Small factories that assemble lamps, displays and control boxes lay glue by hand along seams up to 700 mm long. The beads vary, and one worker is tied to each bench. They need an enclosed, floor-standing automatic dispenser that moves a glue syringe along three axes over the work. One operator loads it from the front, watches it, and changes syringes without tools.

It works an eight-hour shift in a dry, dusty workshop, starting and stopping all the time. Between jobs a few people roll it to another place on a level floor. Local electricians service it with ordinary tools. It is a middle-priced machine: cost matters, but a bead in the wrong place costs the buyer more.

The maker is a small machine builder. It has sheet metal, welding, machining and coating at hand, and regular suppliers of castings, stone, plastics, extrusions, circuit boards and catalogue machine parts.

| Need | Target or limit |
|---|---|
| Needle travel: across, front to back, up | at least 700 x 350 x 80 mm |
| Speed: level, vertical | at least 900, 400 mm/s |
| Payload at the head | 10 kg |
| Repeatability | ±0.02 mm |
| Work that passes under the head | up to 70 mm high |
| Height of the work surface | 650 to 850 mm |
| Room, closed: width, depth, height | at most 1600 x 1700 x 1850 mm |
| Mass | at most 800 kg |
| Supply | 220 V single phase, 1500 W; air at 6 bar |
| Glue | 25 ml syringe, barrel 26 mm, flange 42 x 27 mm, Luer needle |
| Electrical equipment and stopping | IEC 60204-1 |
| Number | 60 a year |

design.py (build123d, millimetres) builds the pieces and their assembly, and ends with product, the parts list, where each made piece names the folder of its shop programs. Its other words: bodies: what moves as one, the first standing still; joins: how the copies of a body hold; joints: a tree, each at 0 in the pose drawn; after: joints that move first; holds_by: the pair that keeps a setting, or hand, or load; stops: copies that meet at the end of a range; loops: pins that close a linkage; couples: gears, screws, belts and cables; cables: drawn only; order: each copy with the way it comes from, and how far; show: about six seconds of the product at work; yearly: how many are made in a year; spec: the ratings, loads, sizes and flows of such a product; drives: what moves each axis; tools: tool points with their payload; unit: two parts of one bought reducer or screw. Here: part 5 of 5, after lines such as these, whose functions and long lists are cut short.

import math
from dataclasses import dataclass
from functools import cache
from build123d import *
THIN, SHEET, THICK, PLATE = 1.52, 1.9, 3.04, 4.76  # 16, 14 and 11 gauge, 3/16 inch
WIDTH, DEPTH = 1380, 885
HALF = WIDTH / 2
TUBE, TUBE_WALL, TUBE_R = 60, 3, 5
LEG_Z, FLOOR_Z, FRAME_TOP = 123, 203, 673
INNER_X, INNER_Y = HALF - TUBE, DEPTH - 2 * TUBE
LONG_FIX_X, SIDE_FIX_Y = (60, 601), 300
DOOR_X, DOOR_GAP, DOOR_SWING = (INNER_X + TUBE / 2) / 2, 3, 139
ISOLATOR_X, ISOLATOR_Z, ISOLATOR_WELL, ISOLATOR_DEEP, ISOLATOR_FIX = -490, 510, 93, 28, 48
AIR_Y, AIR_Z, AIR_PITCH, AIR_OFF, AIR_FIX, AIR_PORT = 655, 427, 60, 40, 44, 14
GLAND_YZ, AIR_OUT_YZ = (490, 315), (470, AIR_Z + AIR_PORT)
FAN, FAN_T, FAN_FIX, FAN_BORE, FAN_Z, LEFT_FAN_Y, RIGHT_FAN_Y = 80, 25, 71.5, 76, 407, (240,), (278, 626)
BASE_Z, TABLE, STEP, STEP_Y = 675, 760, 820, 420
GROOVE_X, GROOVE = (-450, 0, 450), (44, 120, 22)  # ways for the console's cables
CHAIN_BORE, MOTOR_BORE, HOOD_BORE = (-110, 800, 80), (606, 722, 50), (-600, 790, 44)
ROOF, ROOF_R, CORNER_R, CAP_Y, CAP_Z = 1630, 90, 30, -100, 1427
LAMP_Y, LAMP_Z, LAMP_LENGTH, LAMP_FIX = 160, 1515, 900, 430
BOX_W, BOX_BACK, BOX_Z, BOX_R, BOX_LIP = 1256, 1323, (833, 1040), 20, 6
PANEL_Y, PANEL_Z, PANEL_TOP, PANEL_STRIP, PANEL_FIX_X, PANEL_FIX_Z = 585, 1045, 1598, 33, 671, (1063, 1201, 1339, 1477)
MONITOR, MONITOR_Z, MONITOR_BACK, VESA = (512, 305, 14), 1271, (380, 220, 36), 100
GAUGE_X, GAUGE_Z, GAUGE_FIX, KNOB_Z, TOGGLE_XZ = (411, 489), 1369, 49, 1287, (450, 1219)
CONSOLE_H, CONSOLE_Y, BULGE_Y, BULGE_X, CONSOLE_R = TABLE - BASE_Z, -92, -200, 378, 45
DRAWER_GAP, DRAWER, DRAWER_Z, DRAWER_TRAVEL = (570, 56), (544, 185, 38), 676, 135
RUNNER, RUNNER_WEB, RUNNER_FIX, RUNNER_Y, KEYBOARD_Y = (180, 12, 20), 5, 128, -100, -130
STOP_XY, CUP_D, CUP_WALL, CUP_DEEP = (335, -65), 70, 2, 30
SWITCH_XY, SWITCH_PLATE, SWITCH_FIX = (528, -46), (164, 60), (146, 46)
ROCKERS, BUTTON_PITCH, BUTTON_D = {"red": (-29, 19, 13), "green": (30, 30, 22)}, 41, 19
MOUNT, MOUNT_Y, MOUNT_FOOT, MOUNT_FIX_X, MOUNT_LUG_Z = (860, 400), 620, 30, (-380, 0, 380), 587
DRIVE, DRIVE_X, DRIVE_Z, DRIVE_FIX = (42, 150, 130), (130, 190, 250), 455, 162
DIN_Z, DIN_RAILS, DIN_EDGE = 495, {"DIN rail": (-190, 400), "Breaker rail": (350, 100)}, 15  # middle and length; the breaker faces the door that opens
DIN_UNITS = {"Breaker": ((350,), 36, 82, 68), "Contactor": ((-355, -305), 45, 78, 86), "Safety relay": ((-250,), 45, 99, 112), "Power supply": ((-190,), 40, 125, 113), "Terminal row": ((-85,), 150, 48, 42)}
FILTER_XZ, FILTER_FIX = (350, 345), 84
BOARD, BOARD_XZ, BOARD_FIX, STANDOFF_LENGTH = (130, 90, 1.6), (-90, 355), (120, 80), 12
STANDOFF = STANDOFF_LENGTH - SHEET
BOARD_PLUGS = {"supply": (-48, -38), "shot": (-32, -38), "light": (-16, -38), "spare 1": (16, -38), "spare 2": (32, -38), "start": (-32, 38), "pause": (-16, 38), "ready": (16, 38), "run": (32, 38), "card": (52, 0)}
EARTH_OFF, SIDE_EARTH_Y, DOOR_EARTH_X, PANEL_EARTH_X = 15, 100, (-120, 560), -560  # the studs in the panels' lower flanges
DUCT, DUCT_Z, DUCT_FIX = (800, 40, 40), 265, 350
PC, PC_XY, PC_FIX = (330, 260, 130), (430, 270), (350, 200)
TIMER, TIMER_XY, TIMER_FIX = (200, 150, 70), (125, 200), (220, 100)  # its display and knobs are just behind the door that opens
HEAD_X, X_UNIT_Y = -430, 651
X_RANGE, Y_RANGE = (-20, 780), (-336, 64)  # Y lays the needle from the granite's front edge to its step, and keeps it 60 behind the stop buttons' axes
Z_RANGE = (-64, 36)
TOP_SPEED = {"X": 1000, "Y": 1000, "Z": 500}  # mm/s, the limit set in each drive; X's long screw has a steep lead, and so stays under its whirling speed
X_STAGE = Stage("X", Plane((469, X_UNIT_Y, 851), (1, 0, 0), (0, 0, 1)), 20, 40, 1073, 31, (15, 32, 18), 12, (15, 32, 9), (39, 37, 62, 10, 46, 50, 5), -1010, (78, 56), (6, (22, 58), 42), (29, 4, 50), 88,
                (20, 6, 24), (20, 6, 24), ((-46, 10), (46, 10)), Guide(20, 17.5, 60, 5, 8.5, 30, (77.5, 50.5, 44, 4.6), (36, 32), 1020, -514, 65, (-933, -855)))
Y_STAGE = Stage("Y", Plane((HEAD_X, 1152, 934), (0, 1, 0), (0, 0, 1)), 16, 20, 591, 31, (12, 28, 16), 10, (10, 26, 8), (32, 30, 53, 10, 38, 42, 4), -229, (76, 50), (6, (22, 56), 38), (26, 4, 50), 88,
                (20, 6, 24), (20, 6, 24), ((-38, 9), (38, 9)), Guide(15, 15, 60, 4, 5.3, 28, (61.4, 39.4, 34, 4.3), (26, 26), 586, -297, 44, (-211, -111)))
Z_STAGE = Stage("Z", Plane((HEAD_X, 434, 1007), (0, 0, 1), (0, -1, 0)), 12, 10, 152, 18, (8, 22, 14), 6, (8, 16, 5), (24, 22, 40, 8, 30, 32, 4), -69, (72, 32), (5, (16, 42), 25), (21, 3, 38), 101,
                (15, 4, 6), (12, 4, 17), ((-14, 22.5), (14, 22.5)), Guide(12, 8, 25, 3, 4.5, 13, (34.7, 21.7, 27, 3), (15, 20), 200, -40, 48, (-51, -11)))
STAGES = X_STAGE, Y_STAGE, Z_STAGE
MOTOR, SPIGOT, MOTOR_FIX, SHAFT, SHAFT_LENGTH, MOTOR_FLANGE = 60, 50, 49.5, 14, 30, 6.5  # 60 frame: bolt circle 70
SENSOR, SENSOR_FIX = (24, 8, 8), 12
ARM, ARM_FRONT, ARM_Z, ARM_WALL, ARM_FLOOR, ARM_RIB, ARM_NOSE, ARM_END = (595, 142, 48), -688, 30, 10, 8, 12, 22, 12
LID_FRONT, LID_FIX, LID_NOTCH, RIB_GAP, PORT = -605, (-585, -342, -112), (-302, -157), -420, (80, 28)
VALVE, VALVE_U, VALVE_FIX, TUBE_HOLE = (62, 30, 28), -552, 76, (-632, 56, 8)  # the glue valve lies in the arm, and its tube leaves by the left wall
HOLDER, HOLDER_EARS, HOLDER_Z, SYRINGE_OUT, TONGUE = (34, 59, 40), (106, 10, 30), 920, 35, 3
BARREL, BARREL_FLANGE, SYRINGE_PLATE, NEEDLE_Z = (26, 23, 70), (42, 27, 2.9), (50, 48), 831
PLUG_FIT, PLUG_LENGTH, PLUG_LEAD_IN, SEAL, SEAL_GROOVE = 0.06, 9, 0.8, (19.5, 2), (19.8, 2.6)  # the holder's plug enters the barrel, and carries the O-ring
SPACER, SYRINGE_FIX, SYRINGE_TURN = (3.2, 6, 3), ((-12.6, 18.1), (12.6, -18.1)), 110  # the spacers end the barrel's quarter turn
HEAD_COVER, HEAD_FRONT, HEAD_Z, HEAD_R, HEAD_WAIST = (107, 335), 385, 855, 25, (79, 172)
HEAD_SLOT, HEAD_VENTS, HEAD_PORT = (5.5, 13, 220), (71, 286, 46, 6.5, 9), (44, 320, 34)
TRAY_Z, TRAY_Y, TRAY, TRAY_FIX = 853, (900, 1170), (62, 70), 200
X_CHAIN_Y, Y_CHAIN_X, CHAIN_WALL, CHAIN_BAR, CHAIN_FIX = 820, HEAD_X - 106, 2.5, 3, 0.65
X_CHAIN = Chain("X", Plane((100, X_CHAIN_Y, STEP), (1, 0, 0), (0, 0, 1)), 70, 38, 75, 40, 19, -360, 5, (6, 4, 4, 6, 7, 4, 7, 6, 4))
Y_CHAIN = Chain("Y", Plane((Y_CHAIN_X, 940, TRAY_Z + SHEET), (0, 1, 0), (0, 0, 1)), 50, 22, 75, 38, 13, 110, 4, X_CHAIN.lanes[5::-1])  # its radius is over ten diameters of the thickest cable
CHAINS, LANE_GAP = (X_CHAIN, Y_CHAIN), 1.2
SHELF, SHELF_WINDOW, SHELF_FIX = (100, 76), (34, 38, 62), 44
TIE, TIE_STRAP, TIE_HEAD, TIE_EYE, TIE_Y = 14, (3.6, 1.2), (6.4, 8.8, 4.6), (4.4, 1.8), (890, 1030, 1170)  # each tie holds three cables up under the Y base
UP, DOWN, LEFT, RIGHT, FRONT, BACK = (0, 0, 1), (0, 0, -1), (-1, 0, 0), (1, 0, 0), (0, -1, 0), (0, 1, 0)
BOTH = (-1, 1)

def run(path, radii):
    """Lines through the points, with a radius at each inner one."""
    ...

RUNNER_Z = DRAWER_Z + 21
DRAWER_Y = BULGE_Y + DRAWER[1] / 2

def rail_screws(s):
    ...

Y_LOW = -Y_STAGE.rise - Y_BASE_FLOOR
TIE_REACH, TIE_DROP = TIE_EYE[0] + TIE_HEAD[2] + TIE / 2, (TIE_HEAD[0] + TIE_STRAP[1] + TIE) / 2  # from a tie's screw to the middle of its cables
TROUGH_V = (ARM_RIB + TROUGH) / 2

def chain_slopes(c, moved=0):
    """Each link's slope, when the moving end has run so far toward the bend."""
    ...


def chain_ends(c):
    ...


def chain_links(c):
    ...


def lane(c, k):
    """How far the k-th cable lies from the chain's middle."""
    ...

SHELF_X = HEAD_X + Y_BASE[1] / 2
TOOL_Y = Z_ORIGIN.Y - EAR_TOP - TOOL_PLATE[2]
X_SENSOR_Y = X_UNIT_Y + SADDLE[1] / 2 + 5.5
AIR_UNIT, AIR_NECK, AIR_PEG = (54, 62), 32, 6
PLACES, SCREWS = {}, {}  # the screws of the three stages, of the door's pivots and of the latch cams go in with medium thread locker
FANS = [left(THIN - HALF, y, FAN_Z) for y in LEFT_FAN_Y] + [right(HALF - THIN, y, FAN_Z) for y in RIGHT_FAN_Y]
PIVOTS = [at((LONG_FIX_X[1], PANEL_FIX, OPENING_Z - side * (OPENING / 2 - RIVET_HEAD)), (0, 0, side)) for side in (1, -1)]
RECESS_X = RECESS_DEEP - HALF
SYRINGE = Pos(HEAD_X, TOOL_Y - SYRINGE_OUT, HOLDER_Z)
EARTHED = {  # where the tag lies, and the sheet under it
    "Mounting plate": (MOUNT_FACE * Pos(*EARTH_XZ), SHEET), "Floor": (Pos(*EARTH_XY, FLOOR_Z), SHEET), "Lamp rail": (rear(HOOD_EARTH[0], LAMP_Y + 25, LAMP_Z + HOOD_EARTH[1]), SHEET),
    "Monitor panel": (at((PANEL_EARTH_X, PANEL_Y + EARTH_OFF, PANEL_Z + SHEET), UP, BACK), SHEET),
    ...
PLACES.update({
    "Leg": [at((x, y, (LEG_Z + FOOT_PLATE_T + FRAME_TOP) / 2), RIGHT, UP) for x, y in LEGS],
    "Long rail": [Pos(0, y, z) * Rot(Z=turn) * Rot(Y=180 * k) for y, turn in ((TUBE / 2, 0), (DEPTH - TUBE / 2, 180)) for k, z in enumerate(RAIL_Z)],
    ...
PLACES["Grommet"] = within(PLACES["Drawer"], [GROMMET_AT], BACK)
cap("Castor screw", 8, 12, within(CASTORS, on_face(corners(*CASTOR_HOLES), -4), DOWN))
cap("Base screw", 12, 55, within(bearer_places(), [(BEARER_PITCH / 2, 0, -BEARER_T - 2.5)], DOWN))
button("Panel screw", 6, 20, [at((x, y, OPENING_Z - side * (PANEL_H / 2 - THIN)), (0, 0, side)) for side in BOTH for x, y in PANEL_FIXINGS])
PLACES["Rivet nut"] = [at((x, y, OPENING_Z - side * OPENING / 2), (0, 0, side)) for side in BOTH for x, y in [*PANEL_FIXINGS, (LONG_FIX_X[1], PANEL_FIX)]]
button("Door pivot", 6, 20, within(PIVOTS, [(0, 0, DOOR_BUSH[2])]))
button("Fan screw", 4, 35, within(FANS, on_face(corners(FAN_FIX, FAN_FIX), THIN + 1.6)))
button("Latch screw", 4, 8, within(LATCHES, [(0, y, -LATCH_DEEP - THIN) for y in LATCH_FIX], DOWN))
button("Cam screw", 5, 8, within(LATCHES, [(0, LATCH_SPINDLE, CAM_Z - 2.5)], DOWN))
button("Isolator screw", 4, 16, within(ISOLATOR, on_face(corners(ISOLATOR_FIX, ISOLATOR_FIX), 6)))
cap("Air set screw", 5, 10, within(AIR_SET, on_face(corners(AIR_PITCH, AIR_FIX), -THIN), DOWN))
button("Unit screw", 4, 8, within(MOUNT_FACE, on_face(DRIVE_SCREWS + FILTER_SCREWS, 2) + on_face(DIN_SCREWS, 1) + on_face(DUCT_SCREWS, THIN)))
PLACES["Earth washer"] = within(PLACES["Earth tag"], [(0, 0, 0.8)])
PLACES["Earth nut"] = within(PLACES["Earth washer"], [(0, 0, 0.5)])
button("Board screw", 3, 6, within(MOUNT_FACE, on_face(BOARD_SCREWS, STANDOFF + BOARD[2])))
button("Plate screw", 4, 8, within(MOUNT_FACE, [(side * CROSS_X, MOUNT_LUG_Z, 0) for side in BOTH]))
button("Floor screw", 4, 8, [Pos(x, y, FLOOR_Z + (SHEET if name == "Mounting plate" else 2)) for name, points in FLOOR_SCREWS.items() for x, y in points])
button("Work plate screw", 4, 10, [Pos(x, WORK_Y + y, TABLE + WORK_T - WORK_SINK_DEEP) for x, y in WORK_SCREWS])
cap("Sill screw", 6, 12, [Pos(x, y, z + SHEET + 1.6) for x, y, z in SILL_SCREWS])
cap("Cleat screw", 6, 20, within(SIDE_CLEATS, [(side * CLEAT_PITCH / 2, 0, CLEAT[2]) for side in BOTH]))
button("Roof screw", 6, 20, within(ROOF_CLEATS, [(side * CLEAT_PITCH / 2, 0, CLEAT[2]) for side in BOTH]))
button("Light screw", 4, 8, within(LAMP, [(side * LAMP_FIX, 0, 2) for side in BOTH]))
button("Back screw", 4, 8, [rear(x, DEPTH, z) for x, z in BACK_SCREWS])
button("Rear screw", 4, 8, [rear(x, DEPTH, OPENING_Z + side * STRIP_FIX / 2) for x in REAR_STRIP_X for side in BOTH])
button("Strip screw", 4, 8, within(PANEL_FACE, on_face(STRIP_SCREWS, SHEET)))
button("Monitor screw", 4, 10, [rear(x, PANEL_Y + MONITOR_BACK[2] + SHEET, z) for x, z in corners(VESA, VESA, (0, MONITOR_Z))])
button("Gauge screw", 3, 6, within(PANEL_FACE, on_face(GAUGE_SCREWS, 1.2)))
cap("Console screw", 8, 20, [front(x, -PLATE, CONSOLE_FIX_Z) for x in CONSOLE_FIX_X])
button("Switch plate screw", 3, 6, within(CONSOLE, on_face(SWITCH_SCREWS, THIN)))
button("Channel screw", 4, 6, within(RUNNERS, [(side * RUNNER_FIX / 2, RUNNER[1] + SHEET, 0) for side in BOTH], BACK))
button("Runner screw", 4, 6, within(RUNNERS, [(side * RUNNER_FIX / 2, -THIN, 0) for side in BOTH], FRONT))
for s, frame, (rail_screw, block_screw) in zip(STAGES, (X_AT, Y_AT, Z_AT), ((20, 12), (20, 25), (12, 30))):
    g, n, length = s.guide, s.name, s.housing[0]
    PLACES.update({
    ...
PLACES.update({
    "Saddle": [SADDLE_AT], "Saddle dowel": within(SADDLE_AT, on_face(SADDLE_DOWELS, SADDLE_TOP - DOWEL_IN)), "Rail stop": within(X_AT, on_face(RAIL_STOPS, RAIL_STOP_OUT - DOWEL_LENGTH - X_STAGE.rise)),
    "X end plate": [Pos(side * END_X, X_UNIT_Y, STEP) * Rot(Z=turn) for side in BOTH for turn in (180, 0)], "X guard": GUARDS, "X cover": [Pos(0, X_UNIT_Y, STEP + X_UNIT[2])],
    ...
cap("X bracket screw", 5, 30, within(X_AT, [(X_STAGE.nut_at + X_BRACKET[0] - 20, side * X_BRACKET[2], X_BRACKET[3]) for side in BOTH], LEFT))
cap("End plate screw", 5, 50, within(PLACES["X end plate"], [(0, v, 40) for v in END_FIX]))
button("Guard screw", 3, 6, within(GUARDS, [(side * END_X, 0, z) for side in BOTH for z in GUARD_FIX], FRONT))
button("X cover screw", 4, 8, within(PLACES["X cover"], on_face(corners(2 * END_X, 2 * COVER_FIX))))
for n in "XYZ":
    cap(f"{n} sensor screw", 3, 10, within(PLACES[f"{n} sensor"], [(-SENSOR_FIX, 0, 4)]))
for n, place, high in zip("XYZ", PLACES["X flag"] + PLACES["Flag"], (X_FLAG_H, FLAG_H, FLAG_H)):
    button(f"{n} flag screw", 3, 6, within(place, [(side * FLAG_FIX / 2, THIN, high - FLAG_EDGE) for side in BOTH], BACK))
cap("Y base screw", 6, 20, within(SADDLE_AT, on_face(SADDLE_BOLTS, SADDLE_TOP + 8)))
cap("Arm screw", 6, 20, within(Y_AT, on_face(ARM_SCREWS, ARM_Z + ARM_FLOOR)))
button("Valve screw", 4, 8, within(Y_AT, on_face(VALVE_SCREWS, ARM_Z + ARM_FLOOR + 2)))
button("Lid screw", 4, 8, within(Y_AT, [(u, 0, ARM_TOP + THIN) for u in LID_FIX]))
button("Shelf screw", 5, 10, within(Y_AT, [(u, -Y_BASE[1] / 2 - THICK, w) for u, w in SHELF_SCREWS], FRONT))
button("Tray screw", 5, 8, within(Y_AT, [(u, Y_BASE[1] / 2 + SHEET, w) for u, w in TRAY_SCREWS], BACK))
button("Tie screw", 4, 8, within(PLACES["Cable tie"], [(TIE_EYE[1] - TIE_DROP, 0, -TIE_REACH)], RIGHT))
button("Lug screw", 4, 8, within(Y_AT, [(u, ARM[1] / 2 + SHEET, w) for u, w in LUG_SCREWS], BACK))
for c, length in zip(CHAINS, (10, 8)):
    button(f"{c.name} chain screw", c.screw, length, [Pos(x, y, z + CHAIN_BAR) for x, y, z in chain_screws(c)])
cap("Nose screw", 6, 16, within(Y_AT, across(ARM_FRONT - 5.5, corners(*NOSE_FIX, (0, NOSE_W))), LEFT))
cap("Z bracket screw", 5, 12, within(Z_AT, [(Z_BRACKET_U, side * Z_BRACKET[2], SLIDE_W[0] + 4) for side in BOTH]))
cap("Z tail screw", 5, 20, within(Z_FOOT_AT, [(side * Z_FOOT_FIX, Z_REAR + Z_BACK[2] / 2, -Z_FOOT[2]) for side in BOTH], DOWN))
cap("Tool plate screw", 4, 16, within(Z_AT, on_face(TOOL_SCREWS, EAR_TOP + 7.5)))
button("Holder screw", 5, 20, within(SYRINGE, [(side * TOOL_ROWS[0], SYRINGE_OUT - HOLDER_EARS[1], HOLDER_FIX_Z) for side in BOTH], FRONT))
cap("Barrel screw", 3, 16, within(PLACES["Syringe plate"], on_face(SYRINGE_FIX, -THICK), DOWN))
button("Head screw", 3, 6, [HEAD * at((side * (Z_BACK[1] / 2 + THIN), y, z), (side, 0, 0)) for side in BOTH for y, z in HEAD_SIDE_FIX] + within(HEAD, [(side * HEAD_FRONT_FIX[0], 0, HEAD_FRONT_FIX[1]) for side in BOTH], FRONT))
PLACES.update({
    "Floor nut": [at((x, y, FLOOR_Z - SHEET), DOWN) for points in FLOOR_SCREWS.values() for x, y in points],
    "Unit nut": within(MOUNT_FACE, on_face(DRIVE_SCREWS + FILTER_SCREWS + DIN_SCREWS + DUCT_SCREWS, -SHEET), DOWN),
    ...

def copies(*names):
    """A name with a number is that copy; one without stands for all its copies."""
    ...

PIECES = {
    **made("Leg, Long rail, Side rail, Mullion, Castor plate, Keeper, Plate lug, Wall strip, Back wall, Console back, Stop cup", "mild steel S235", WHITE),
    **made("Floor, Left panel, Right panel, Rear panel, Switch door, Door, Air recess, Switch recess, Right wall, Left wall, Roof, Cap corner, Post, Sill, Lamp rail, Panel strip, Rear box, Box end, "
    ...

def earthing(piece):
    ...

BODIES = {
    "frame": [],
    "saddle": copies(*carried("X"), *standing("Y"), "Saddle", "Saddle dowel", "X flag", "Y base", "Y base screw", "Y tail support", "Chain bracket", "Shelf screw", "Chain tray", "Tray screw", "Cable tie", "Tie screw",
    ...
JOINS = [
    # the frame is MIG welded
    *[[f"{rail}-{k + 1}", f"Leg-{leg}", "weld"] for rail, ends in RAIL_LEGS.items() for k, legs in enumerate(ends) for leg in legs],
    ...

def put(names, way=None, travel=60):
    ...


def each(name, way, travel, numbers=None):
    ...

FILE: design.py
def fit(*names, only=None, travel=None, sense=1, then=(), singly=False):
    """Each copy comes in along its own axis; `then` are the moves that lead on from there, out of the machine."""
    steps = []
    for name in names:
        ways, far = {}, travel or (SCREWS[name][2] + 2 if name in SCREWS else 20)
        for k, place in enumerate(PLACES[name], 1):
            if only is None or k in only:
                ways.setdefault((tuple(round(sense * v, 3) + 0 for v in Plane(place).z_dir), k * singly), []).append(f"{name}-{k}")
        steps += [{"put": group, **({"path": [[far * v for v in way], *then]} if then else {"from": list(way), "travel": far})} for (way, _), group in ways.items()]
    return steps


def built(group, way, travel, *steps):
    """Put together aside, then brought in as one."""
    flat = [one for step in steps for one in (step if isinstance(step, list) else [step])]
    return [{"group": group, "steps": flat}, {"put": [f"@{group}"], **({"from": list(way), "travel": travel} if way else {})}]


def unit(pieces, way, travel, numbers):
    return [put(", ".join(f"{p}-{k}" for p in pieces.split(", ")), way, travel) for k in numbers]


def earthed(piece):
    stud, *rest = earthing(piece)
    up = Plane(EARTHED[piece][0]).z_dir
    return [put(stud, -up, 11), *[put(part, up, 11) for part in rest]]


def guides(s):
    """The blocks stay on their rails, and are pushed aside for the screws that they cover."""
    n, g = s.name, s.guide
    covered = {k for k, (u, _) in enumerate(rail_screws(s), 1) if any(abs(u - middle) < g.block[0] / 2 + g.screw + 1 for middle in g.blocks)}
    push = s.frame.x_dir * math.copysign(2 * g.block[0] + g.pitch, g.middle - g.blocks[0]) if s is not Z_STAGE else None
    steps = [put(f"{n} rail-{k}, {n} block-{2 * k - 1}, {n} block-{2 * k}", s.frame.z_dir) for k in (1, 2)] + fit(f"{n} rail screw", only=set(range(1, len(rail_screws(s)) + 1)) - covered)
    pushes = [(push or s.frame.x_dir * side * 45) for side in BOTH] * 2
    return steps + [{**step, "aside": {c: list(way) for c, way in zip(copies(f"{n} block"), pushes)}} for step in fit(f"{n} rail screw", only=covered)]


def spindle(s):
    """The screw with its nut, bearings and motor, on the bench. The tail bearing is pressed on first, by its inner ring, while the screw's other end is bare for the anvil."""
    n, along, back = s.name, tuple(s.frame.x_dir), tuple(-s.frame.x_dir)
    return [
        *built(f"{n} screw", back, 120 - s.nut_at, put(f"{n} ball screw, {n} ball nut"), put(f"{n} tail bearing, {n} tail ring", back, 20), put(f"{n} circlip", back, 10)), *fit(f"{n} nut screw"),
        *built(f"{n} housing", along, 60, put(f"{n} motor housing"), put(f"{n} thrust bearing, {n} thrust ring", along, 85), put(f"{n} bearing cap", along, 70), fit(f"{n} cap screw", f"{n} bumper", f"{n} housing dowel")),
        put(f"{n} lock nut", along, 70), put(f"{n} coupling", along, 60), put(f"{n} motor, {n} motor shaft", along, 40), *fit(f"{n} motor screw"),
    ]


def slide_unit(s, *carriage):
    """The nut's screws are tightened last, with the carriage run up to the housing."""
    n = s.name
    return built(f"{n} drive", UP, 90, *carriage, spindle(s), built(f"{n} tail", tuple(-s.frame.x_dir), 30, put(f"{n} tail support"), fit(f"{n} tail bumper", f"{n} tail dowel")))


ORDER = [
    *built("frame", None, 0, put("Leg-1"), put("Foot plate-1", DOWN, 30), each("Long rail", RIGHT, 40, (1, 2)), each("Side rail", BACK, 40, (1, 2)), put("Mullion-1", FRONT, 80), put("Keeper", RIGHT, 40),
           put("Leg-2", BACK, 40), each("Long rail", RIGHT, 40, (3, 4)), put("Mullion-2", BACK, 80), put("Leg-3, Leg-4", RIGHT, 40), each("Side rail", RIGHT, 80, (3, 4)), each("Side rail", UP, 80, (5, 6)),
           each("Foot plate", DOWN, 30, (2, 3, 4)), put("Floor", DOWN, 100), put("Castor plate", DOWN, 30), put("Bearer", UP, 50), put("Plate lug", DOWN, 30), fit("Wall strip", only=range(6, 10))),
    *fit("Floor nut"), *earthed("Floor"),
    *[step for only, out in (((1, 2, 8, 9), LEFT), ((3, 4, 10, 11), RIGHT), ((5, 6, 7, 12, 13, 14), FRONT)) for step in fit("Rivet nut", only=only, then=[tuple(Vector(out) * 80)])],
    *unit("Swivel castor, Swivel wheel, Swivel tyre", DOWN, 30, (1, 2)), *unit("Rigid castor, Rigid wheel, Rigid tyre", DOWN, 30, (1, 2)), *fit("Castor screw", singly=True),
    *[step for k in (1, 2, 3, 4) for step in built(f"foot {k}", DOWN, 50, put(f"Foot pad-{k}, Foot stud-{k}"), put(f"Foot nut-{k}", UP, 70))],
    put("Base pad", UP, 70), *fit("Pad nut", travel=40),
    *built("mounting plate", RIGHT, 1200, put("Mounting plate"), fit("Unit nut"), fit("Standoff", sense=-1), earthed("Mounting plate"),
           fit(*DIN_RAILS, "Servo drive", "Mains filter", "Cable duct", "Unit screw", "IO board", "Board screw")),
    *fit("Plate screw", *DIN_UNITS), {"put": copies("PC"), "path": [[0, 0, 5], [460, 0, 0]]}, {"put": copies("Glue controller"), "path": [[0, 0, 5], [-950, 0, 0]]}, *fit("Floor screw", travel=150, singly=True),
    *built("left panel", LEFT, 140, put("Left panel"), put("Air recess", RIGHT, 20), earthed("Left panel"), put("Fan-1, Fan rotor-1", RIGHT, 30), put("Fan guard-1", LEFT, 20), fit("Fan screw", "Fan nut", only=range(1, 5)),
           put("Air set, Air cover, Air dial, Air bowl, Air knob", LEFT, 100), fit("Air set screw"), fit("Air inlet", "Air fitting", travel=12), fit("Gland", "Gland nut"), put("Mains plug", LEFT, 80)),
    *fit("Panel screw", only=(1, 2, 7, 8), then=[(125, 0, 0)]),
    *built("right panel", RIGHT, 50, put("Right panel"), earthed("Right panel"), unit("Fan, Fan rotor", LEFT, 30, (2, 3)), put("Fan guard-2, Fan guard-3", RIGHT, 20), fit("Fan screw", "Fan nut", only=range(5, 13))),
    *fit("Panel screw", only=(3, 4, 9, 10), then=[(-70, 0, 0)]),
    *built("switch door", FRONT, 110, put("Switch door"), put("Switch recess", BACK, 20), earthed("Switch door"), put("Isolator", BACK, 20), put("Isolator plate, Isolator knob", FRONT, 60), fit("Isolator screw")),
    *fit("Panel screw", only=(5, 6, 11, 12), then=[(0, 80, 0)]), *fit("Door washer"), *built("door", FRONT, 40, put("Door"), earthed("Door")), *fit("Door bush", "Door pivot", then=[(0, 80, 0)]),
    *unit("Latch body, Latch button, Latch handle", FRONT, 50, (1, 2)), put("Latch clip", BACK, 70), *fit("Latch screw", travel=70), put("Latch cam", BACK, 70), *fit("Cam screw", travel=70),
    *built("base", UP, 60, put("Granite base"), fit("Lifting insert", travel=40, sense=-1), fit("Rail stop", "Console pin")), *fit("Base washer", "Base screw", travel=100),
    *[step for panel in copies("Rear panel") for step in built(panel.lower(), BACK, 20, put(panel), earthed(panel))], *fit("Rear screw", "Work plate", "Work plate screw"),
    *guides(X_STAGE), *fit("X sensor", "X sensor screw"),
    *slide_unit(X_STAGE, put("Saddle"), fit("Saddle dowel"), put("X flag", BACK, 20), fit("X flag screw"), put("X nut bracket", LEFT, 20), fit("X bracket screw")), *fit("X block screw", "X housing screw", "X tail screw"),
    *fit("X end plate", travel=80), *fit("End plate screw"), put("X guard-1", FRONT, 40), put("X guard-2", BACK, 15), *fit("Guard screw"), *built("X cover", UP, 30, put("X cover"), earthed("X cover")), *fit("X cover screw"),
    *built("Y base", UP, 60, put("Y base"), put("Cable tie", DOWN, 20), fit("Tie screw")), *fit("Y base screw"), *guides(Y_STAGE), *fit("Y sensor", "Y sensor screw"), *slide_unit(Y_STAGE, put("Y carriage"), fit("Arm dowel")), *fit("Y block screw", "Y housing screw", "Y tail screw"),
    *built("arm", UP, 200, put("Arm"), fit("Nose dowel"), put("Flag-1", BACK, 20), fit("Y flag screw"), fit("Glue valve", "Valve screw", travel=45),
           built("Z back plate", FRONT, 60, put("Z back plate"), fit("Z tail dowel")), fit("Nose screw"), guides(Z_STAGE), fit("Z sensor", "Z sensor screw"),
           built("Z drive", FRONT, 80, put("Z nut bracket"), spindle(Z_STAGE)), fit("Z housing screw"),
           built("Z slide", FRONT, 70, put("Z slide"), put("Flag-2", RIGHT, 20), fit("Z flag screw")), fit("Z block screw", "Z bracket screw"),
           built("Z foot", DOWN, 30, put("Z foot"), fit("Z tail bumper")), fit("Z tail screw")), *fit("Arm screw"),
    *built("chain bracket", RIGHT, 20, put("Chain bracket"), fit("Shelf nut")), *built("chain tray", LEFT, 20, put("Chain tray"), fit("Chain nut", only=(1, 2))),
    *built("chain lug", LEFT, 20, put("Chain lug"), fit("Chain nut", only=(3, 4))), *fit("Shelf screw", "Tray screw", "Lug screw"),
    put("X chain end, X cable clamp, X inner link, X outer link", BACK, 90), put("Y chain end, Y cable clamp, Y inner link, Y outer link", LEFT, 60), *fit("X chain screw", "Y chain screw", travel=42, singly=True), *fit("Arm lid", "Lid screw"),
    *built("head cover", UP, 350, put("Head cover"), put("Head side-1", LEFT, 20), put("Head side-2", RIGHT, 20)), *fit("Head screw", "Tool plate", "Tool plate screw"),
    *built("holder", FRONT, 40, put("Syringe holder"), fit("Head fitting"), put("Seal", DOWN, 10), fit("Plate spacer"), put("Syringe plate", DOWN, 20), fit("Barrel screw")), *fit("Holder screw"),
    {**put("Barrel, Piston, Needle", DOWN, 15), "turn": {"at": list(SYRINGE.position), "axis": DOWN, "angle": 90}},
    *built("hood", UP, 460, put("Roof"), put("Left wall", LEFT, 30), put("Right wall", RIGHT, 30), put("Cap corner", FRONT, 30),
           built("lamp rail", DOWN, 800, put("Lamp rail"), fit("Light nut"), earthed("Lamp rail")), put("Post", FRONT, 20), put("Sill", DOWN, 70), put("Panel strip", BACK, 20), fit("Wall strip", only=range(1, 6)),
           fit("Cleat", "Cleat screw", "Roof screw"), fit("Cleat nut", travel=70, then=[(0, 0, -880)]), fit("Work light", "Light screw")),
    *fit("Sill washer", "Sill screw", only=range(1, 5), travel=120, then=[(60, 0, 0)]), *fit("Sill washer", "Sill screw", only=range(5, 9), travel=120, then=[(-60, 0, 0)]), *fit("Sill cap", then=[(-60, 0, 0)]),
    *built("monitor panel", BACK, 340, put("Monitor panel"), put("Monitor bridge", BACK, 20), fit("Panel nut"), earthed("Monitor panel"),
           put("Monitor, Screen, Screen gasket", FRONT, 50), fit("Monitor screw"), unit("Gauge, Gauge dial", FRONT, 50, (1, 2)), fit("Gauge screw"), fit("Gauge nut", travel=42),
           unit("Regulator, Regulator knob", BACK, 50, (1, 2)), put("Toggle valve, Toggle lever", BACK, 40), fit("Regulator nut", "Toggle nut", travel=40)),
    *fit("Strip screw", only=range(1, 5), travel=100, then=[(60, 0, -80)]), *fit("Strip screw", only=range(5, 9), travel=100, then=[(-60, 0, -80)]),
    *built("back wall", BACK, 450, put("Back wall"), put("Rear box", BACK, 20), put("Box end-1", LEFT, 20), put("Box end-2", RIGHT, 20), earthed("Back wall")), *fit("Back screw"),
    *built("console", FRONT, 40, put("Console top"), fit("Console nut"), put("Stop cup", DOWN, 20), put("Cup floor", DOWN, 20), put("Console back", DOWN, 20), put("Console cheek", DOWN, 90), put("Console skirt", FRONT, 210),
           unit("Stop button, Stop head", UP, 80, (1, 2)), fit("Stop nut", travel=45), fit("Rocker plate", "Button plate", "Switch plate screw"), put("Red switch, Red rocker", UP, 20), put("Green switch, Green rocker", UP, 20),
           fit("Button", "Button nut", travel=35), put("Slide channel", DOWN, 50), fit("Channel screw")), *fit("Console screw", travel=220),
    # the runners unlatch from their channels: the drawer is built on the bench, and pushed in once the console's screws are tight
    *built("drawer", FRONT, 200, put("Drawer"), put("Slide runner-1", LEFT, 20), put("Slide runner-2", RIGHT, 20), fit("Runner screw"), put("Grommet", UP, 35), put("Keyboard", UP, 40)),
]


def thrust(s, newton_metres):
    return round(0.9 * 2 * math.pi * newton_metres * 1000 / s.lead)


def way(body, d, *points):
    """Straight runs between the points, with bends of 3.2 diameters' radius."""
    edges = run(points, [3.2 * d] * (len(points) - 2))
    return [[body, list(edge @ t), list(edge % t)] for edge, t in [*((edge, 0) for edge in edges), (edges[-1], 1)]]


def loose(body, *points):
    """Loops that hang through the points."""
    return [[body, list(b), list((Vector(c) - Vector(a)).normalized())] for a, b, c in zip(points, points[1:], points[2:])]


def cable(d, colour, *stretches):
    return {"d": d, "finish": colour, "through": [point for stretch in stretches for point in stretch]}


def lead(d, colour, *points):
    return cable(d, colour, way("frame", d, *points))


def across_at(y, a, b):
    (ax, _, az), (bx, _, bz) = a, b
    return [a, (ax, y, az), (bx, y, bz), b]


def link(d, colour, y, a, b):
    return lead(d, colour, *across_at(y, a, b))


def terminal(name, k, side, copy=0):
    places, w, h, deep = DIN_UNITS[name]
    count = max(int(w // 11), 2)
    return places[copy] + (k - (count - 1) / 2) * w / count, MOUNT_Y - 0.7 * deep, DIN_Z + side * (h / 2 - 7)


def socket(n, up):
    return DRIVE_X["ZYX".index(n)] - 6, MOUNT_Y - DRIVE[2] - 10, DRIVE_Z + up


def board_plug(name):
    """The wire leaves its terminal over the board's edge, and runs straight on, up or down."""
    x, y = BOARD_PLUGS[name]
    at_edge = Vector(BOARD_XZ[0] + x, MOUNT_Y - STANDOFF - BOARD[2] - 4, BOARD_XZ[1] + y + math.copysign(4, y))
    return [tuple(at_edge), tuple(at_edge + (0, 0, math.copysign(18, y)))]


def pc_port(k, z=290):
    return PC_XY[0] - 140 + 28 * k, PC_XY[1] + PC[1] / 2, z


def timer_port(k):
    return TIMER_XY[0] - 60 + 40 * k, TIMER_XY[1] + TIMER[1] / 2, FLOOR_Z + 40


def along_floor(k, x, y, high):
    """The k-th earth wire, from the earth blocks over the floor to x, y and up."""
    (tx, ty, tz), ahead, low = terminal(ROW, ROW_EARTH + 1 + k, -1), 505 - 5 * k, FLOOR_Z + 2
    return [(tx, ty, tz), (tx, ahead, tz), (tx, ahead, low), (tx, y, low), (x, y, low), (x, y, high)]


def to_stud(k, piece, x, y):
    end = EARTH_ENDS[piece]
    return lead(3, EARTH, *along_floor(k, x, y, end.Z + 20), end + (0, 0, 20), end)


def ducted(d, colour, start, up, *end):
    x, _, z = start
    return lead(d, colour, start, (x, MOUNT_Y - 75, z), (x, MOUNT_Y - 75, DUCT_Z + up), (x, MOUNT_Y - 20, DUCT_Z + up), (end[0][0], MOUNT_Y - 20, DUCT_Z + up), *end)


def riser(k, high):
    """The k-th way from under the granite up into the hood. A long one steps aside to the wall, where the Y chain doesn't reach."""
    r, turn = 15 * (k < 9), math.radians(40 * k)  # nine round the tenth
    x, y = HOOD_BORE[0] + r * math.cos(turn), HOOD_BORE[1] + r * math.sin(turn)
    return [(x, y, 552 + 6 * k), *([(x, y, STEP + 25), (x - 45, y, STEP + 75), (x - 45, y, high)] if high > PANEL_Z else [(x, y, high)])]


def to_hood(k, d, colour, start, *end):
    up = riser(k, Vector(end[0]).Z)
    (x, _, z), (sx, _, sz), y = up[0], start[-1], 462 + k
    return lead(d, colour, *start, (sx, y, sz), (sx, y, z), (x, y, z), *up, *end)


def behind_panel(x, z, deep):
    return (x, HOOD_BORE[1], z), (x, PANEL_Y + deep, z)


def from_console(d, start, x, *end):
    """Through a groove under the granite, down behind the frame's front rail."""
    low, (tx, _, tz) = BASE_Z + GROOVE[2] / 2, end[0]
    return lead(d, GREY, *start, (x, start[-1][1], low), (x, 95, low), (x, 95, 575), (tx, 300, 575), (tx, 470, 575), (tx, 470, tz), *end)


def through_chain(c, k):
    points = [(f"{c.name} link {j}", place * Pos(c.pitch / 2, lane(c, k))) for j, place in enumerate(chain_links(c), 1)]
    return [[body, list(place.position), list(Plane(place).x_dir)] for body, place in points]


def tied(k):
    """The k-th lane's cable, one of three in a tie: how far it lies beside their middle, and how high."""
    r, turn = (TIE - X_CHAIN.lanes[k]) / 2, math.radians(120 * (k % 3 - 1))
    return r * math.sin(turn), UNDER_Y - r * math.cos(turn)


def up_to_saddle(k, start, *end):
    """The k-th lane: up through the granite, along the X chain, and down under the Y base."""
    d, aside, x, z = X_CHAIN.lanes[k], lane(X_CHAIN, k), CHAIN_BORE[0], STEP + X_CHAIN.high / 2
    y, window, high = X_CHAIN_Y + aside, SHELF_X + SHELF_WINDOW[0], z + 2 * X_CHAIN.radius
    fixed, moving = (place.position.X for place in chain_ends(X_CHAIN))
    beside, low = tied(k)
    under = X_CHAIN_Y + lane(X_CHAIN, k - k % 3 + 1) + beside
    return [*way("frame", d, *start, (x, CHAIN_BORE[1] - 7 + aside, start[-1][2]), (x, CHAIN_BORE[1] + 4 + aside, z), (fixed - 70, y, z), (fixed - 10, y, z)), *through_chain(X_CHAIN, k),
            *way("saddle", d, (moving - 10, y, high), (window, y, high), (window, y, UNDER_Y), (HEAD_X + 40, under, low), (end[0][0], under, low), *end)]


def over_plate(k, start):
    (x, _, z), y = start, 390 + 7.5 * k
    return [start, (x, y, z), (x, y, 555), (CHAIN_BORE[0], y, 555), (CHAIN_BORE[0], y, 676 - 8 * k)]


def up_to_arm(k, start, *end):
    """On along the Y chain, over the arm's wall, and down through the lid's notch into the left trough."""
    j = len(Y_CHAIN.lanes) - 1 - k
    d, aside, z = Y_CHAIN.lanes[j], -lane(Y_CHAIN, j), TRAY_Z + SHEET + Y_CHAIN.high / 2
    x, trough, high = Y_CHAIN_X + aside, HEAD_X - TROUGH_V + aside, z + 2 * Y_CHAIN.radius
    fixed, moving = (place.position.Y for place in chain_ends(Y_CHAIN))
    near, far = (Y_STAGE.frame.origin.Y + u for u in LID_NOTCH)
    return [*up_to_saddle(k, start, (x, TRAY_Y[0] - 15, z), (x, fixed - 8, z)), *through_chain(Y_CHAIN, j),
            *way("arm", d, (x, moving - 8, high), (x, far - 2 + 0.4 * aside, high), (trough, far - 75 + 0.4 * aside, high), (trough, near + 45, high), (trough, near + 5, IN_ARM), (trough, RIB_Y + 35 + 0.4 * aside, IN_ARM), *end)]

def to_valve(k, colour, start):
    port = PLACES["Glue valve"][0].position + (9 * (k - 1), VALVE[0] / 2, VALVE_PORT)
    return cable(X_CHAIN.lanes[k], colour, up_to_arm(k, start, port + (0, 30, 0), port))


def from_regulator(k, place):
    """Across the hood, down into the cabinet, and over to the chain's bore."""
    x, z = GAUGE_X[k] + 10, KNOB_Z - 8 * k
    down = riser(place, z)[::-1]
    return [*behind_panel(x, z, 48)[::-1], *down, (CHAIN_BORE[0] - 60, CHAIN_BORE[1] - 7 + lane(X_CHAIN, k), down[-1][2])]


def head_lane(k):
    return HEAD_X + HEAD_PORT[0] - 8 - lane(Y_CHAIN, len(Y_CHAIN.lanes) - 1 - k)


def to_head(k, start, *end):
    """Over the arm's rib, and up behind the head into the cover's slot."""
    x = head_lane(k)
    return up_to_arm(k, over_plate(k, start), (x, RIB_Y - 45 + 2.5 * (k - 3), IN_ARM), (x, 518, IN_ARM), (x, 502, 1080), *end)


def sensor_tail(n, k):
    return tuple((PLACES[f"{n} sensor"][k] * Pos(5 - SENSOR[0], 0, 2)).position)


def sensor_head(n, k):
    return tuple((PLACES[f"{n} sensor"][k] * Pos(5, 0, 2)).position)


def motor_socket(s, k):
    u = s.housing[0] + s.motor - (45, 12)[k]
    return tuple(s.frame.from_local_coords((u, -11, -MOTOR / 2 - 5) if s is Z_STAGE else (u, MOTOR / 2 + 9, 0)))


def to_x_motor(k, d, colour, up):
    x, y, z = motor_socket(X_STAGE, k)
    sx, sy, sz = socket("X", up)
    ahead, low = 425 + 20 * k, 580 - 12 * k
    return lead(d, colour, (sx, sy, sz), (sx, ahead, sz), (sx, ahead, low), (x, ahead, low), (x, MOTOR_BORE[1] - 4, low), (x, MOTOR_BORE[1] - 4, z), (x, y, z))


def to_y_motor(k, d, colour, up):
    x, y, z = motor_socket(Y_STAGE, k)
    beside, low = tied(6 + k)
    return cable(d, colour, up_to_saddle(6 + k, over_plate(6 + k, socket("Y", up)), (HEAD_X + beside, y, low), (x - 50, y, low), (x - 50, y, z), (x, y, z)))


def to_y_sensor():
    (x, y, z), (beside, low) = sensor_head("Y", 2), tied(8)
    return cable(4, GREY, up_to_saddle(8, over_plate(8, socket("Y", SENSE)), (HEAD_X + beside, y + 50, low), (SHELF_X + 15, y + 50, low), (x + 20, y + 50, z + 2), (x, y + 20, z + 2), (x, y, z + 2)))


def to_z_motor(k, d, colour, up):
    x, y, z = motor_socket(Z_STAGE, k)
    return cable(d, colour, to_head(4 - k, socket("Z", up), (head_lane(4 - k), y, z), (x, y, z)))


GREY, DARK, RED, EARTH, TUBING = "#77787c plastic", "black rubber", "#c8242a plastic", "#8db82a plastic", "#d8e4ee plastic"
UNDER_Y, IN_ARM, RIB_Y = Y_STAGE.frame.origin.Z + Y_LOW - TIE_DROP, 998, Y_STAGE.frame.origin.Y + RIB_GAP
VALVE_PORT = TUBE_HOLE[1] - ARM_Z - ARM_FLOOR
POWER, SIGNAL, SENSE, SUPPLY = -45, -8, 8, 45  # a drive's sockets
ROW = "Terminal row"
ROW_24V, ROW_EARTH, ROW_MAINS = 0, 3, 10  # the first way of each bridged group; a way feeds through from top to bottom, and the earth blocks part 24 V from mains
ISOLATOR_BACK = [(ISOLATOR_X + side * 12, ISOLATOR_DEEP + THIN + 62, ISOLATOR_Z) for side in BOTH]
FILTER_ENDS = [(FILTER_XZ[0] + side * 20, MOUNT_Y - 34, FILTER_XZ[1]) for side in BOTH]
PLUG = PLACES["Mains plug"][0].position + (0, 0, 11)
HANK = [(-HALF - 16 - 9 * k / 6, 490 + 58 * math.sin(k * math.pi / 3), 300 + 42 * math.cos(k * math.pi / 3)) for k in range(-1, 15)]
EARTH_ENDS = {piece: (place * Pos(9, 0, 12)).position for piece, (place, _) in EARTHED.items()}
HOOD_TAG, PANEL_TAG, DOOR_TAG, BACK_TAG, COVER_TAG = (EARTH_ENDS[piece] for piece in ("Lamp rail", "Monitor panel", "Door", "Back wall", "X cover"))
FITTING, OUTLET = PLACES["Head fitting"][0].position, PLACES["Glue valve"][0].position + (0, -VALVE[0] / 2, VALVE_PORT)
TUBE_X, TUBE_Y = HEAD_X - 105, Y_STAGE.frame.origin.Y + TUBE_HOLE[0]
AIR_RISER = riser(6, TOGGLE_XZ[1] - 6)

# Rails. Mains 220 V, 16 A: cord, isolator, breaker, filter, terminal row; from there the PC, the monitor, the 24 V supply, and through two contactors in series the three drives and the glue controller.
#   24 V, 5 A from the DIN supply: safety relay, three fans, the drives' inputs and outputs, and the IO board, which fuses it at 2 A. 5 V from the PC: the board's logic side and the keyboard.
#   Each cable holds all the cores of its circuit, out and back, and is drawn as one
# Earth. From the cord past the isolator to the earth blocks, and from there a wire to a stud of its own on the mounting plate, the floor, the hood, the back wall, the monitor panel, the X cover,
#   both side panels, both rear panels and both doors. The stages are earthed through their motor cables; the X guards, the arm's lid and the head cover through bare screw seats. The console holds 24 V only.
# Motors. Each has its own drive (2.8 A, 8.4 A peak, with a resistor that takes the braking energy), a 4 x 0.75 mm2 power cable and a shielded encoder cable. X goes up through the motor bore, Y through the X chain, Z through both chains;
#   the Z cable has two more cores, from its drive's brake output to the brake. The PC's motion card commands each drive by a cable of its own.
#   Each drive is set to limit the driving torque to its rated value, which keeps the machine within 1500 W; only braking may use the peak.
# Sensors. Home and two limits on each axis loop through one 5-core cable to the inputs of that axis's drive.
# Stops. Either button opens both channels of the safety relay. At once, each drive's quick stop input opens: the motors brake at peak torque, X from full speed within 0.09 s and 45 mm.
#   The Z drive lets its brake fall in as soon as Z stands, and holds the head until it grips; if the mains fail, it does so from its bus capacitor.
#   After 0.2 s the relay takes both safe torque off inputs from each drive, and drops both contactors: the Z brake stays in and the glue valve vents (stop category 1, IEC 60204-1).
#   The third console button does nothing but reset the relay, through the mirror contacts of both contactors, so a welded one bars the reset. Only the start button, pressed afresh, moves an axis.
# IO board. Inputs: the start and pause buttons, the relay's ready signal and the green run switch. Outputs: the shot signal to the glue controller, which drives the valve; the work light; two spares. The red switch starts the PC.
# Air. Air set with its lubricator left dry, toggle valve, the regulators for pressure and suck-back with their gauges, and two tubes through both chains to the glue valve in the arm.
#   Only the 0.5 m of 4 mm tube from there to the syringe, 2.5 ml, is filled and vented at a shot.
CABLES = [
    cable(8, DARK, way("frame", 8, PLUG, PLUG + (-8, -28, 0)), loose("frame", PLUG + (-8, -28, 0), (-700, 635, 300), (-750, 665, 335), (-785, 625, 320), (-770, 540, 330), (-755, 470, 300), (-738, 495, 258), *HANK[::-1], (-690, 450, 370), (-668, 500, 385),
                                                                     (-668, 520, 345), (-635, *GLAND_YZ))[:-1],
          way("frame", 8, (-632, *GLAND_YZ), (-545, *GLAND_YZ), (-545, 160, GLAND_YZ[1]), (ISOLATOR_BACK[0][0], 160, ISOLATOR_Z), ISOLATOR_BACK[0])),
    link(8, DARK, 430, ISOLATOR_BACK[1], terminal("Breaker", 1, 1)), link(6, DARK, 520, terminal("Breaker", 1, -1), FILTER_ENDS[0]), link(6, DARK, 455, FILTER_ENDS[1], terminal(ROW, ROW_MAINS + 2, 1)),
    link(6, DARK, 480, terminal(ROW, ROW_MAINS + 1, 1), terminal("Contactor", 1, 1)), link(6, DARK, 505, terminal("Contactor", 1, -1), terminal("Contactor", 1, 1, 1)), link(5, DARK, 495, terminal(ROW, ROW_MAINS, 1), terminal("Power supply", 1, 1)),
    *[link(5, DARK, 462 - 6 * k, terminal("Contactor", 2 - k, -1, 1), socket(n, SUPPLY)) for k, n in enumerate("ZYX")],
    ducted(6, DARK, terminal(ROW, ROW_MAINS + 2, -1), 8, pc_port(0, DUCT_Z + 8)), link(6, DARK, 475, terminal("Contactor", 1, -1, 1), timer_port(0)),
    *[link(4, RED, 440 - 6 * k, terminal("Safety relay", 3 - k, -1), socket(n, 0)) for k, n in enumerate("ZYX")],
    link(4, RED, 500, terminal("Power supply", 2, -1), terminal(ROW, ROW_24V, -1)), link(4, RED, 487, terminal(ROW, ROW_24V + 1, 1), terminal("Safety relay", 3, 1)),
    *[link(4, RED, 490 + 6 * k, terminal("Safety relay", 0, -1), terminal("Contactor", 3, 1, k)) for k in (0, 1)],
    lead(4, RED, *across_at(485, terminal("Safety relay", 3, -1), board_plug("ready")[1]), board_plug("ready")[0]),
    lead(4, RED, *across_at(555, terminal(ROW, ROW_24V + 2, -1), board_plug("supply")[1]), board_plug("supply")[0]),
    *[ducted(4, RED, terminal(ROW, ROW_24V + k, (-1) ** k), 4 * k - 4, (turn, y + 20, DUCT_Z + 4 * k - 4), (x, y + 20, DUCT_Z + 4 * k - 4), (x, y + 20, FAN_Z - FAN / 2))
      for k, (turn, (x, y, _)) in enumerate(zip((-540, 610, 610), ((p * Pos(Z=-FAN_T / 2)).position for p in FANS)))],
    *[lead(5, GREY, *across_at(440 + 8 * k, pc_port(2 + k), (x, 520, 340)), (x, 520, DRIVE_Z - DRIVE[1] / 2)) for k, x in enumerate(DRIVE_X)],
    link(6, GREY, 480, pc_port(5), (BOARD_XZ[0] + BOARD_PLUGS["card"][0], MOUNT_Y - STANDOFF - BOARD[2] - 9, BOARD_XZ[1] + BOARD_PLUGS["card"][1])),
    link(4, GREY, 430, pc_port(1, 235), timer_port(3)), lead(4, RED, board_plug("shot")[0], *across_at(450, board_plug("shot")[1], timer_port(2))),
    to_x_motor(0, 7, DARK, POWER), to_x_motor(1, 6, GREY, SIGNAL), to_y_motor(0, 7, DARK, POWER), to_y_motor(1, 6, GREY, SIGNAL), to_z_motor(0, 7, RED, POWER), to_z_motor(1, 6, GREY, SIGNAL),
    to_hood(5, 4, GREY, [socket("X", SENSE)], (HOOD_BORE[0] + 60, X_SENSOR_Y, STEP + 16), (sensor_tail("X", 0)[0] - 30, X_SENSOR_Y, STEP + 2.1), sensor_tail("X", 0)),
    to_y_sensor(),
    cable(4, "white plastic", to_head(5, socket("Z", SENSE), (head_lane(5), 484, 1100), (sensor_head("Z", 2)[0], 468, 1100), (sensor_head("Z", 2)[0], 448, 1100), Vector(sensor_head("Z", 2)) + (0, -2, 0))),
    *[cable(2.5, GREY, way(body, 2.5, sensor_head(n, k), sensor_tail(n, k + 1))) for n, body in zip("XYZ", ("frame", "saddle", "arm")) for k in (0, 1)],
    *[from_console(4, [(side * (STOP_XY[0] + 10.5), STOP_XY[1], TABLE - CUP_DEEP - 34)], side * (GROOVE_X[2] - 12), terminal("Safety relay", k, 1)) for k, side in enumerate(BOTH)],
    *[from_console(4, [(x, SWITCH_XY[1], TABLE + THIN - deep), (x, SWITCH_XY[1], BASE_Z + GROOVE[2] / 2)], math.copysign(GROOVE_X[2] + aside, x), *end) for x, deep, aside, end in (
        (ROCKERS["red"][0] - SWITCH_XY[0], 16, 12, [pc_port(8)]), (ROCKERS["green"][0] - SWITCH_XY[0], 16, 0, board_plug("run")[::-1]),
        *[(SWITCH_XY[0] + k * BUTTON_PITCH, 30, 6 + 6 * k, board_plug(name)[::-1]) for k, name in zip((-1, 0), ("start", "pause"))],
        (SWITCH_XY[0] + BUTTON_PITCH, 30, 12, [terminal("Safety relay", 2, 1)]))],
    cable(3.5, DARK, way("drawer", 3.5, (0, KEYBOARD_Y + 65, BASE_Z + 15), (0, -4, BASE_Z + 15)),
          way("frame", 3.5, (0, 70, BASE_Z + 15), (0, 100, BASE_Z + 15), (0, 100, 440), (90, 100, 440), (90, 100, 560), (90, 440, 560), (pc_port(9)[0], 440, pc_port(9)[2]), pc_port(9))),
    to_hood(0, 6, DARK, [terminal(ROW, ROW_MAINS, -1)], *behind_panel(-120, MONITOR_Z - 90, MONITOR_BACK[2])), to_hood(1, 6, DARK, [pc_port(6)], *behind_panel(120, MONITOR_Z - 100, MONITOR_BACK[2])),
    to_hood(3, 4, RED, board_plug("light"), (-560, 760, LAMP_Z), (-560, 760, PANEL_TOP + 14), (-380, 230, PANEL_TOP + 14), (-380, 230, LAMP_Z - 11), (-380, LAMP_Y + 15, LAMP_Z - 11)),
    link(3, EARTH, 420, Vector(ISOLATOR_BACK[0]) + (12, 0, -14), terminal(ROW, ROW_EARTH, 1)), link(3, EARTH, 540, terminal(ROW, ROW_EARTH + 6, 1), EARTH_ENDS["Mounting plate"]),
    lead(3, EARTH, *across_at(530, terminal(ROW, ROW_EARTH, -1), EARTH_ENDS["Floor"] + (0, 0, 40)), EARTH_ENDS["Floor"]),
    to_stud(0, "Left panel", -INNER_X, SIDE_EARTH_Y), to_stud(1, "Switch door", DOOR_EARTH_X[0], TUBE + 10), to_stud(3, "Right panel", INNER_X, SIDE_EARTH_Y),
    cable(3, EARTH, way("frame", 3, *along_floor(2, LONG_FIX_X[1], TUBE + 15, DOOR_TAG.Z + 170)), way("door", 3, DOOR_TAG + (0, 0, 20), DOOR_TAG)),
    to_hood(4, 3, EARTH, [terminal(ROW, ROW_EARTH + 5, 1)], (-570, 750, LAMP_Z - 10), (-570, 750, PANEL_TOP + 10), (HOOD_TAG.X, 240, PANEL_TOP + 10), (HOOD_TAG.X, 240, HOOD_TAG.Z), HOOD_TAG),
    to_hood(8, 3, EARTH, [terminal(ROW, ROW_EARTH + 2, 1)], PANEL_TAG + (0, 0, 30), PANEL_TAG), to_hood(9, 3, EARTH, [terminal(ROW, ROW_EARTH + 3, 1)], BACK_TAG + (0, -40, 0), BACK_TAG),
    *[lead(3, EARTH, *along_floor(4 + k, side * 450, MOUNT_Y - 60, 0)[:-1], (side * 450, 760, FLOOR_Z + 2), EARTH_ENDS[panel] + (0, -40, 0), EARTH_ENDS[panel]) for k, (side, panel) in enumerate(zip(BOTH, copies("Rear panel")))],
    lead(3, EARTH, *across_at(465, terminal(ROW, ROW_EARTH + 4, 1), (COVER_TAG.X, COVER_TAG.Y, 592)), COVER_TAG),
    lead(8, TUBING, (RECESS_X - AIR_OFF, AIR_Y - AIR_PITCH - AIR_UNIT[0] / 2 - 4, AIR_OUT_YZ[1]), (RECESS_X - AIR_OFF, *AIR_OUT_YZ), (-530, *AIR_OUT_YZ), (-530, AIR_OUT_YZ[0], AIR_RISER[0][2]),
         (AIR_RISER[0][0], 600, AIR_RISER[0][2]), *AIR_RISER, *behind_panel(TOGGLE_XZ[0], TOGGLE_XZ[1] - 6, 36)),
    *[link(6, TUBING, PANEL_Y + 80, (TOGGLE_XZ[0] + 4 * side, PANEL_Y + 36, TOGGLE_XZ[1] + 7), (x, PANEL_Y + 48, KNOB_Z - 10)) for side, x in zip(BOTH, GAUGE_X)],
    *[link(4, TUBING, PANEL_Y + 70, (x, PANEL_Y + 48, KNOB_Z + 12), (x, PANEL_Y + 38, GAUGE_Z)) for x in GAUGE_X],
    to_valve(0, TUBING, from_regulator(0, 7)), to_valve(1, TUBING, from_regulator(1, 2)), to_valve(2, RED, over_plate(2, timer_port(1))),

    cable(4, TUBING, way("arm", 4, OUTLET, (OUTLET.X, TUBE_Y, OUTLET.Z), (TUBE_X, TUBE_Y, OUTLET.Z), (TUBE_X, TUBE_Y, 895), (TUBE_X, TUBE_Y - 60, 895)),
          way("head", 4, (TUBE_X, HEAD_FRONT + 20, FITTING.Z), (TUBE_X, HEAD_FRONT - 3.5, FITTING.Z), (HEAD_X, HEAD_FRONT - 3.5, FITTING.Z), FITTING + (0, 3, 0))),
]


def chain_bends(c, moved=0):
    slopes = chain_slopes(c, moved)
    return {f"{c.name} link {k}": b - a for k, (a, b) in enumerate(zip([0, *slopes], slopes), 1)}


def chain_joints(c, on):
    bends = chain_bends(c)
    most = math.degrees(1.05 * c.pitch / c.radius)
    return [{"name": link, "type": "hinge", "on": before, "moves": link, "at": list(place.position), "axis": list(-c.frame.y_dir), "range": [-bend, most - bend], "limp": True}
            for (link, bend), before, place in zip(bends.items(), [on, *bends], chain_links(c))]


def show(*moves):
    steps, now = [], dict.fromkeys("XYZ", 0)
    for seconds, goal in moves:
        rolling = [c for c in CHAINS if c.name in goal]
        count = max((math.ceil(2 * abs(goal[c.name] - now[c.name]) / c.pitch) for c in rolling), default=1)
        for k in range(1, count + 1):
            pose = {n: now[n] + (end - now[n]) * k / count for n, end in goal.items()}
            for c in rolling:
                drawn = chain_bends(c)
                pose.update({link: bend - drawn[link] for link, bend in chain_bends(c, pose[c.name]).items()})
            steps.append({"move": pose, "seconds": seconds / count, "steady": count > 1})
        now.update(goal)
    return steps


AXES = list(zip(STAGES, ("frame", "saddle", "arm"), ("saddle", "arm", "head"), (X_RANGE, Y_RANGE, Z_RANGE), (1.27, 1.27, 0.64)))
LAY, LIFT = Z_RANGE[0] + 1, -30
product = {
    "name": "Enclosed three-axis glue dispenser",
    "yearly": 60,
    "pieces": PIECES,
    "bodies": BODIES,
    "joins": JOINS,
    "joints": [
        *[{"name": s.name, "type": "slide", "on": on, "moves": moves, "at": list(s.frame.from_local_coords((s.nut_at, 0, 0))), "axis": list(s.frame.x_dir), "range": list(travel)} for s, on, moves, travel, _ in AXES],
        *[{"name": f"{s.name} spindle", "type": "hinge", "on": on, "moves": f"{s.name} spindle", "at": list(s.frame.origin), "axis": list(s.frame.x_dir)} for s, on, *_ in AXES],
        {"name": "door", "type": "hinge", "on": "frame", "moves": "door", "at": list(PIVOTS[0].position), "axis": UP, "range": [0, DOOR_SWING], "after": {"latch 1": 90, "latch 2": 90}},
        *[{"name": f"latch {k}", "type": "hinge", "on": "door", "moves": f"latch {k}", "at": list(p.position), "axis": FRONT, "range": [0, 90], "holds_by": [f"Latch body-{k}", f"Latch handle-{k}"]} for k, p in enumerate(PLACES["Latch handle"], 1)],
        {"name": "drawer", "type": "slide", "on": "frame", "moves": "drawer", "at": [0, DRAWER_Y, RUNNER_Z], "axis": FRONT, "range": [0, DRAWER_TRAVEL]},  # its end stops and detent are inside the bought slides
        {"name": "syringe", "type": "hinge", "on": "head", "moves": "syringe", "at": list(SYRINGE.position), "axis": DOWN, "range": [0, SYRINGE_TURN], "holds_by": ["Seal-1", "Barrel-1"]},  # at 90 it pulls out by hand
        *chain_joints(X_CHAIN, "frame"), *chain_joints(Y_CHAIN, "saddle"),
    ],
    # sensors and bumpers lie past both ends of each driven axis, and the controller keeps its range
    "stops": [{"joint": "door", "at": 0, "between": ["Door-1", "Keeper-1"]}, {"joint": "door", "at": DOOR_SWING, "between": ["Door-1", "Leg-3"]},
              *[{"joint": "syringe", "at": end, "between": ["Barrel-1", "Plate spacer-1"]} for end in (0, SYRINGE_TURN)]],
    "couples": [{"follows": f"{s.name} spindle", "drive": s.name, "ratio": -360 / s.lead, "between": [f"{s.name} ball screw-1", f"{s.name} ball nut-1"], "unit": True} for s in STAGES],
    "drives": [{"joint": s.name, "by": [f"{s.name} motor-1", f"{s.name} motor shaft-1"], "rated": thrust(s, torque), "peak": thrust(s, 3 * torque), "speed": TOP_SPEED[s.name], "brake": s is Z_STAGE} for s, *_, torque in AXES],
    "tools": [{"on": "Syringe holder-1", "at": [HEAD_X, TOOL_Y - SYRINGE_OUT, NEEDLE_Z], "payload_kg": 10}],
    "loops": [{"between": [f"{c.name} link {c.links}", moves], "at": list(chain_ends(c)[1].position), "axis": list(-c.frame.y_dir)} for c, moves in zip(CHAINS, ("saddle", "arm"))],
    "cables": CABLES,
    "order": ORDER,
    "show": show((0.6, {"X": 40, "Y": -80, "Z": Z_RANGE[1]}), (0.5, {"Z": LAY}),
                 (1.3, {"X": 770}), (0.6, {"Y": -255}), (1.3, {"X": 40}), (0.6, {"Y": -80}),
                 (0.3, {"Z": LIFT}), (0.7, {"X": 400, "Y": -300, "Z": Z_RANGE[1]}), (0.8, {"X": 0, "Y": 0, "Z": 0})),
    "spec": {"grams": 690000, "size": [WIDTH, BOX_BACK - BULGE_Y, ROOF], "volts": 220, "watts": 1500,
             "flows": [{"of": "air", "bar": 6, "in": list(FITTING + (0, 1, 0)), "out": list(SYRINGE.position - (0, 0, PLUG_LENGTH + 2)), "bore": 1.8}]},
}
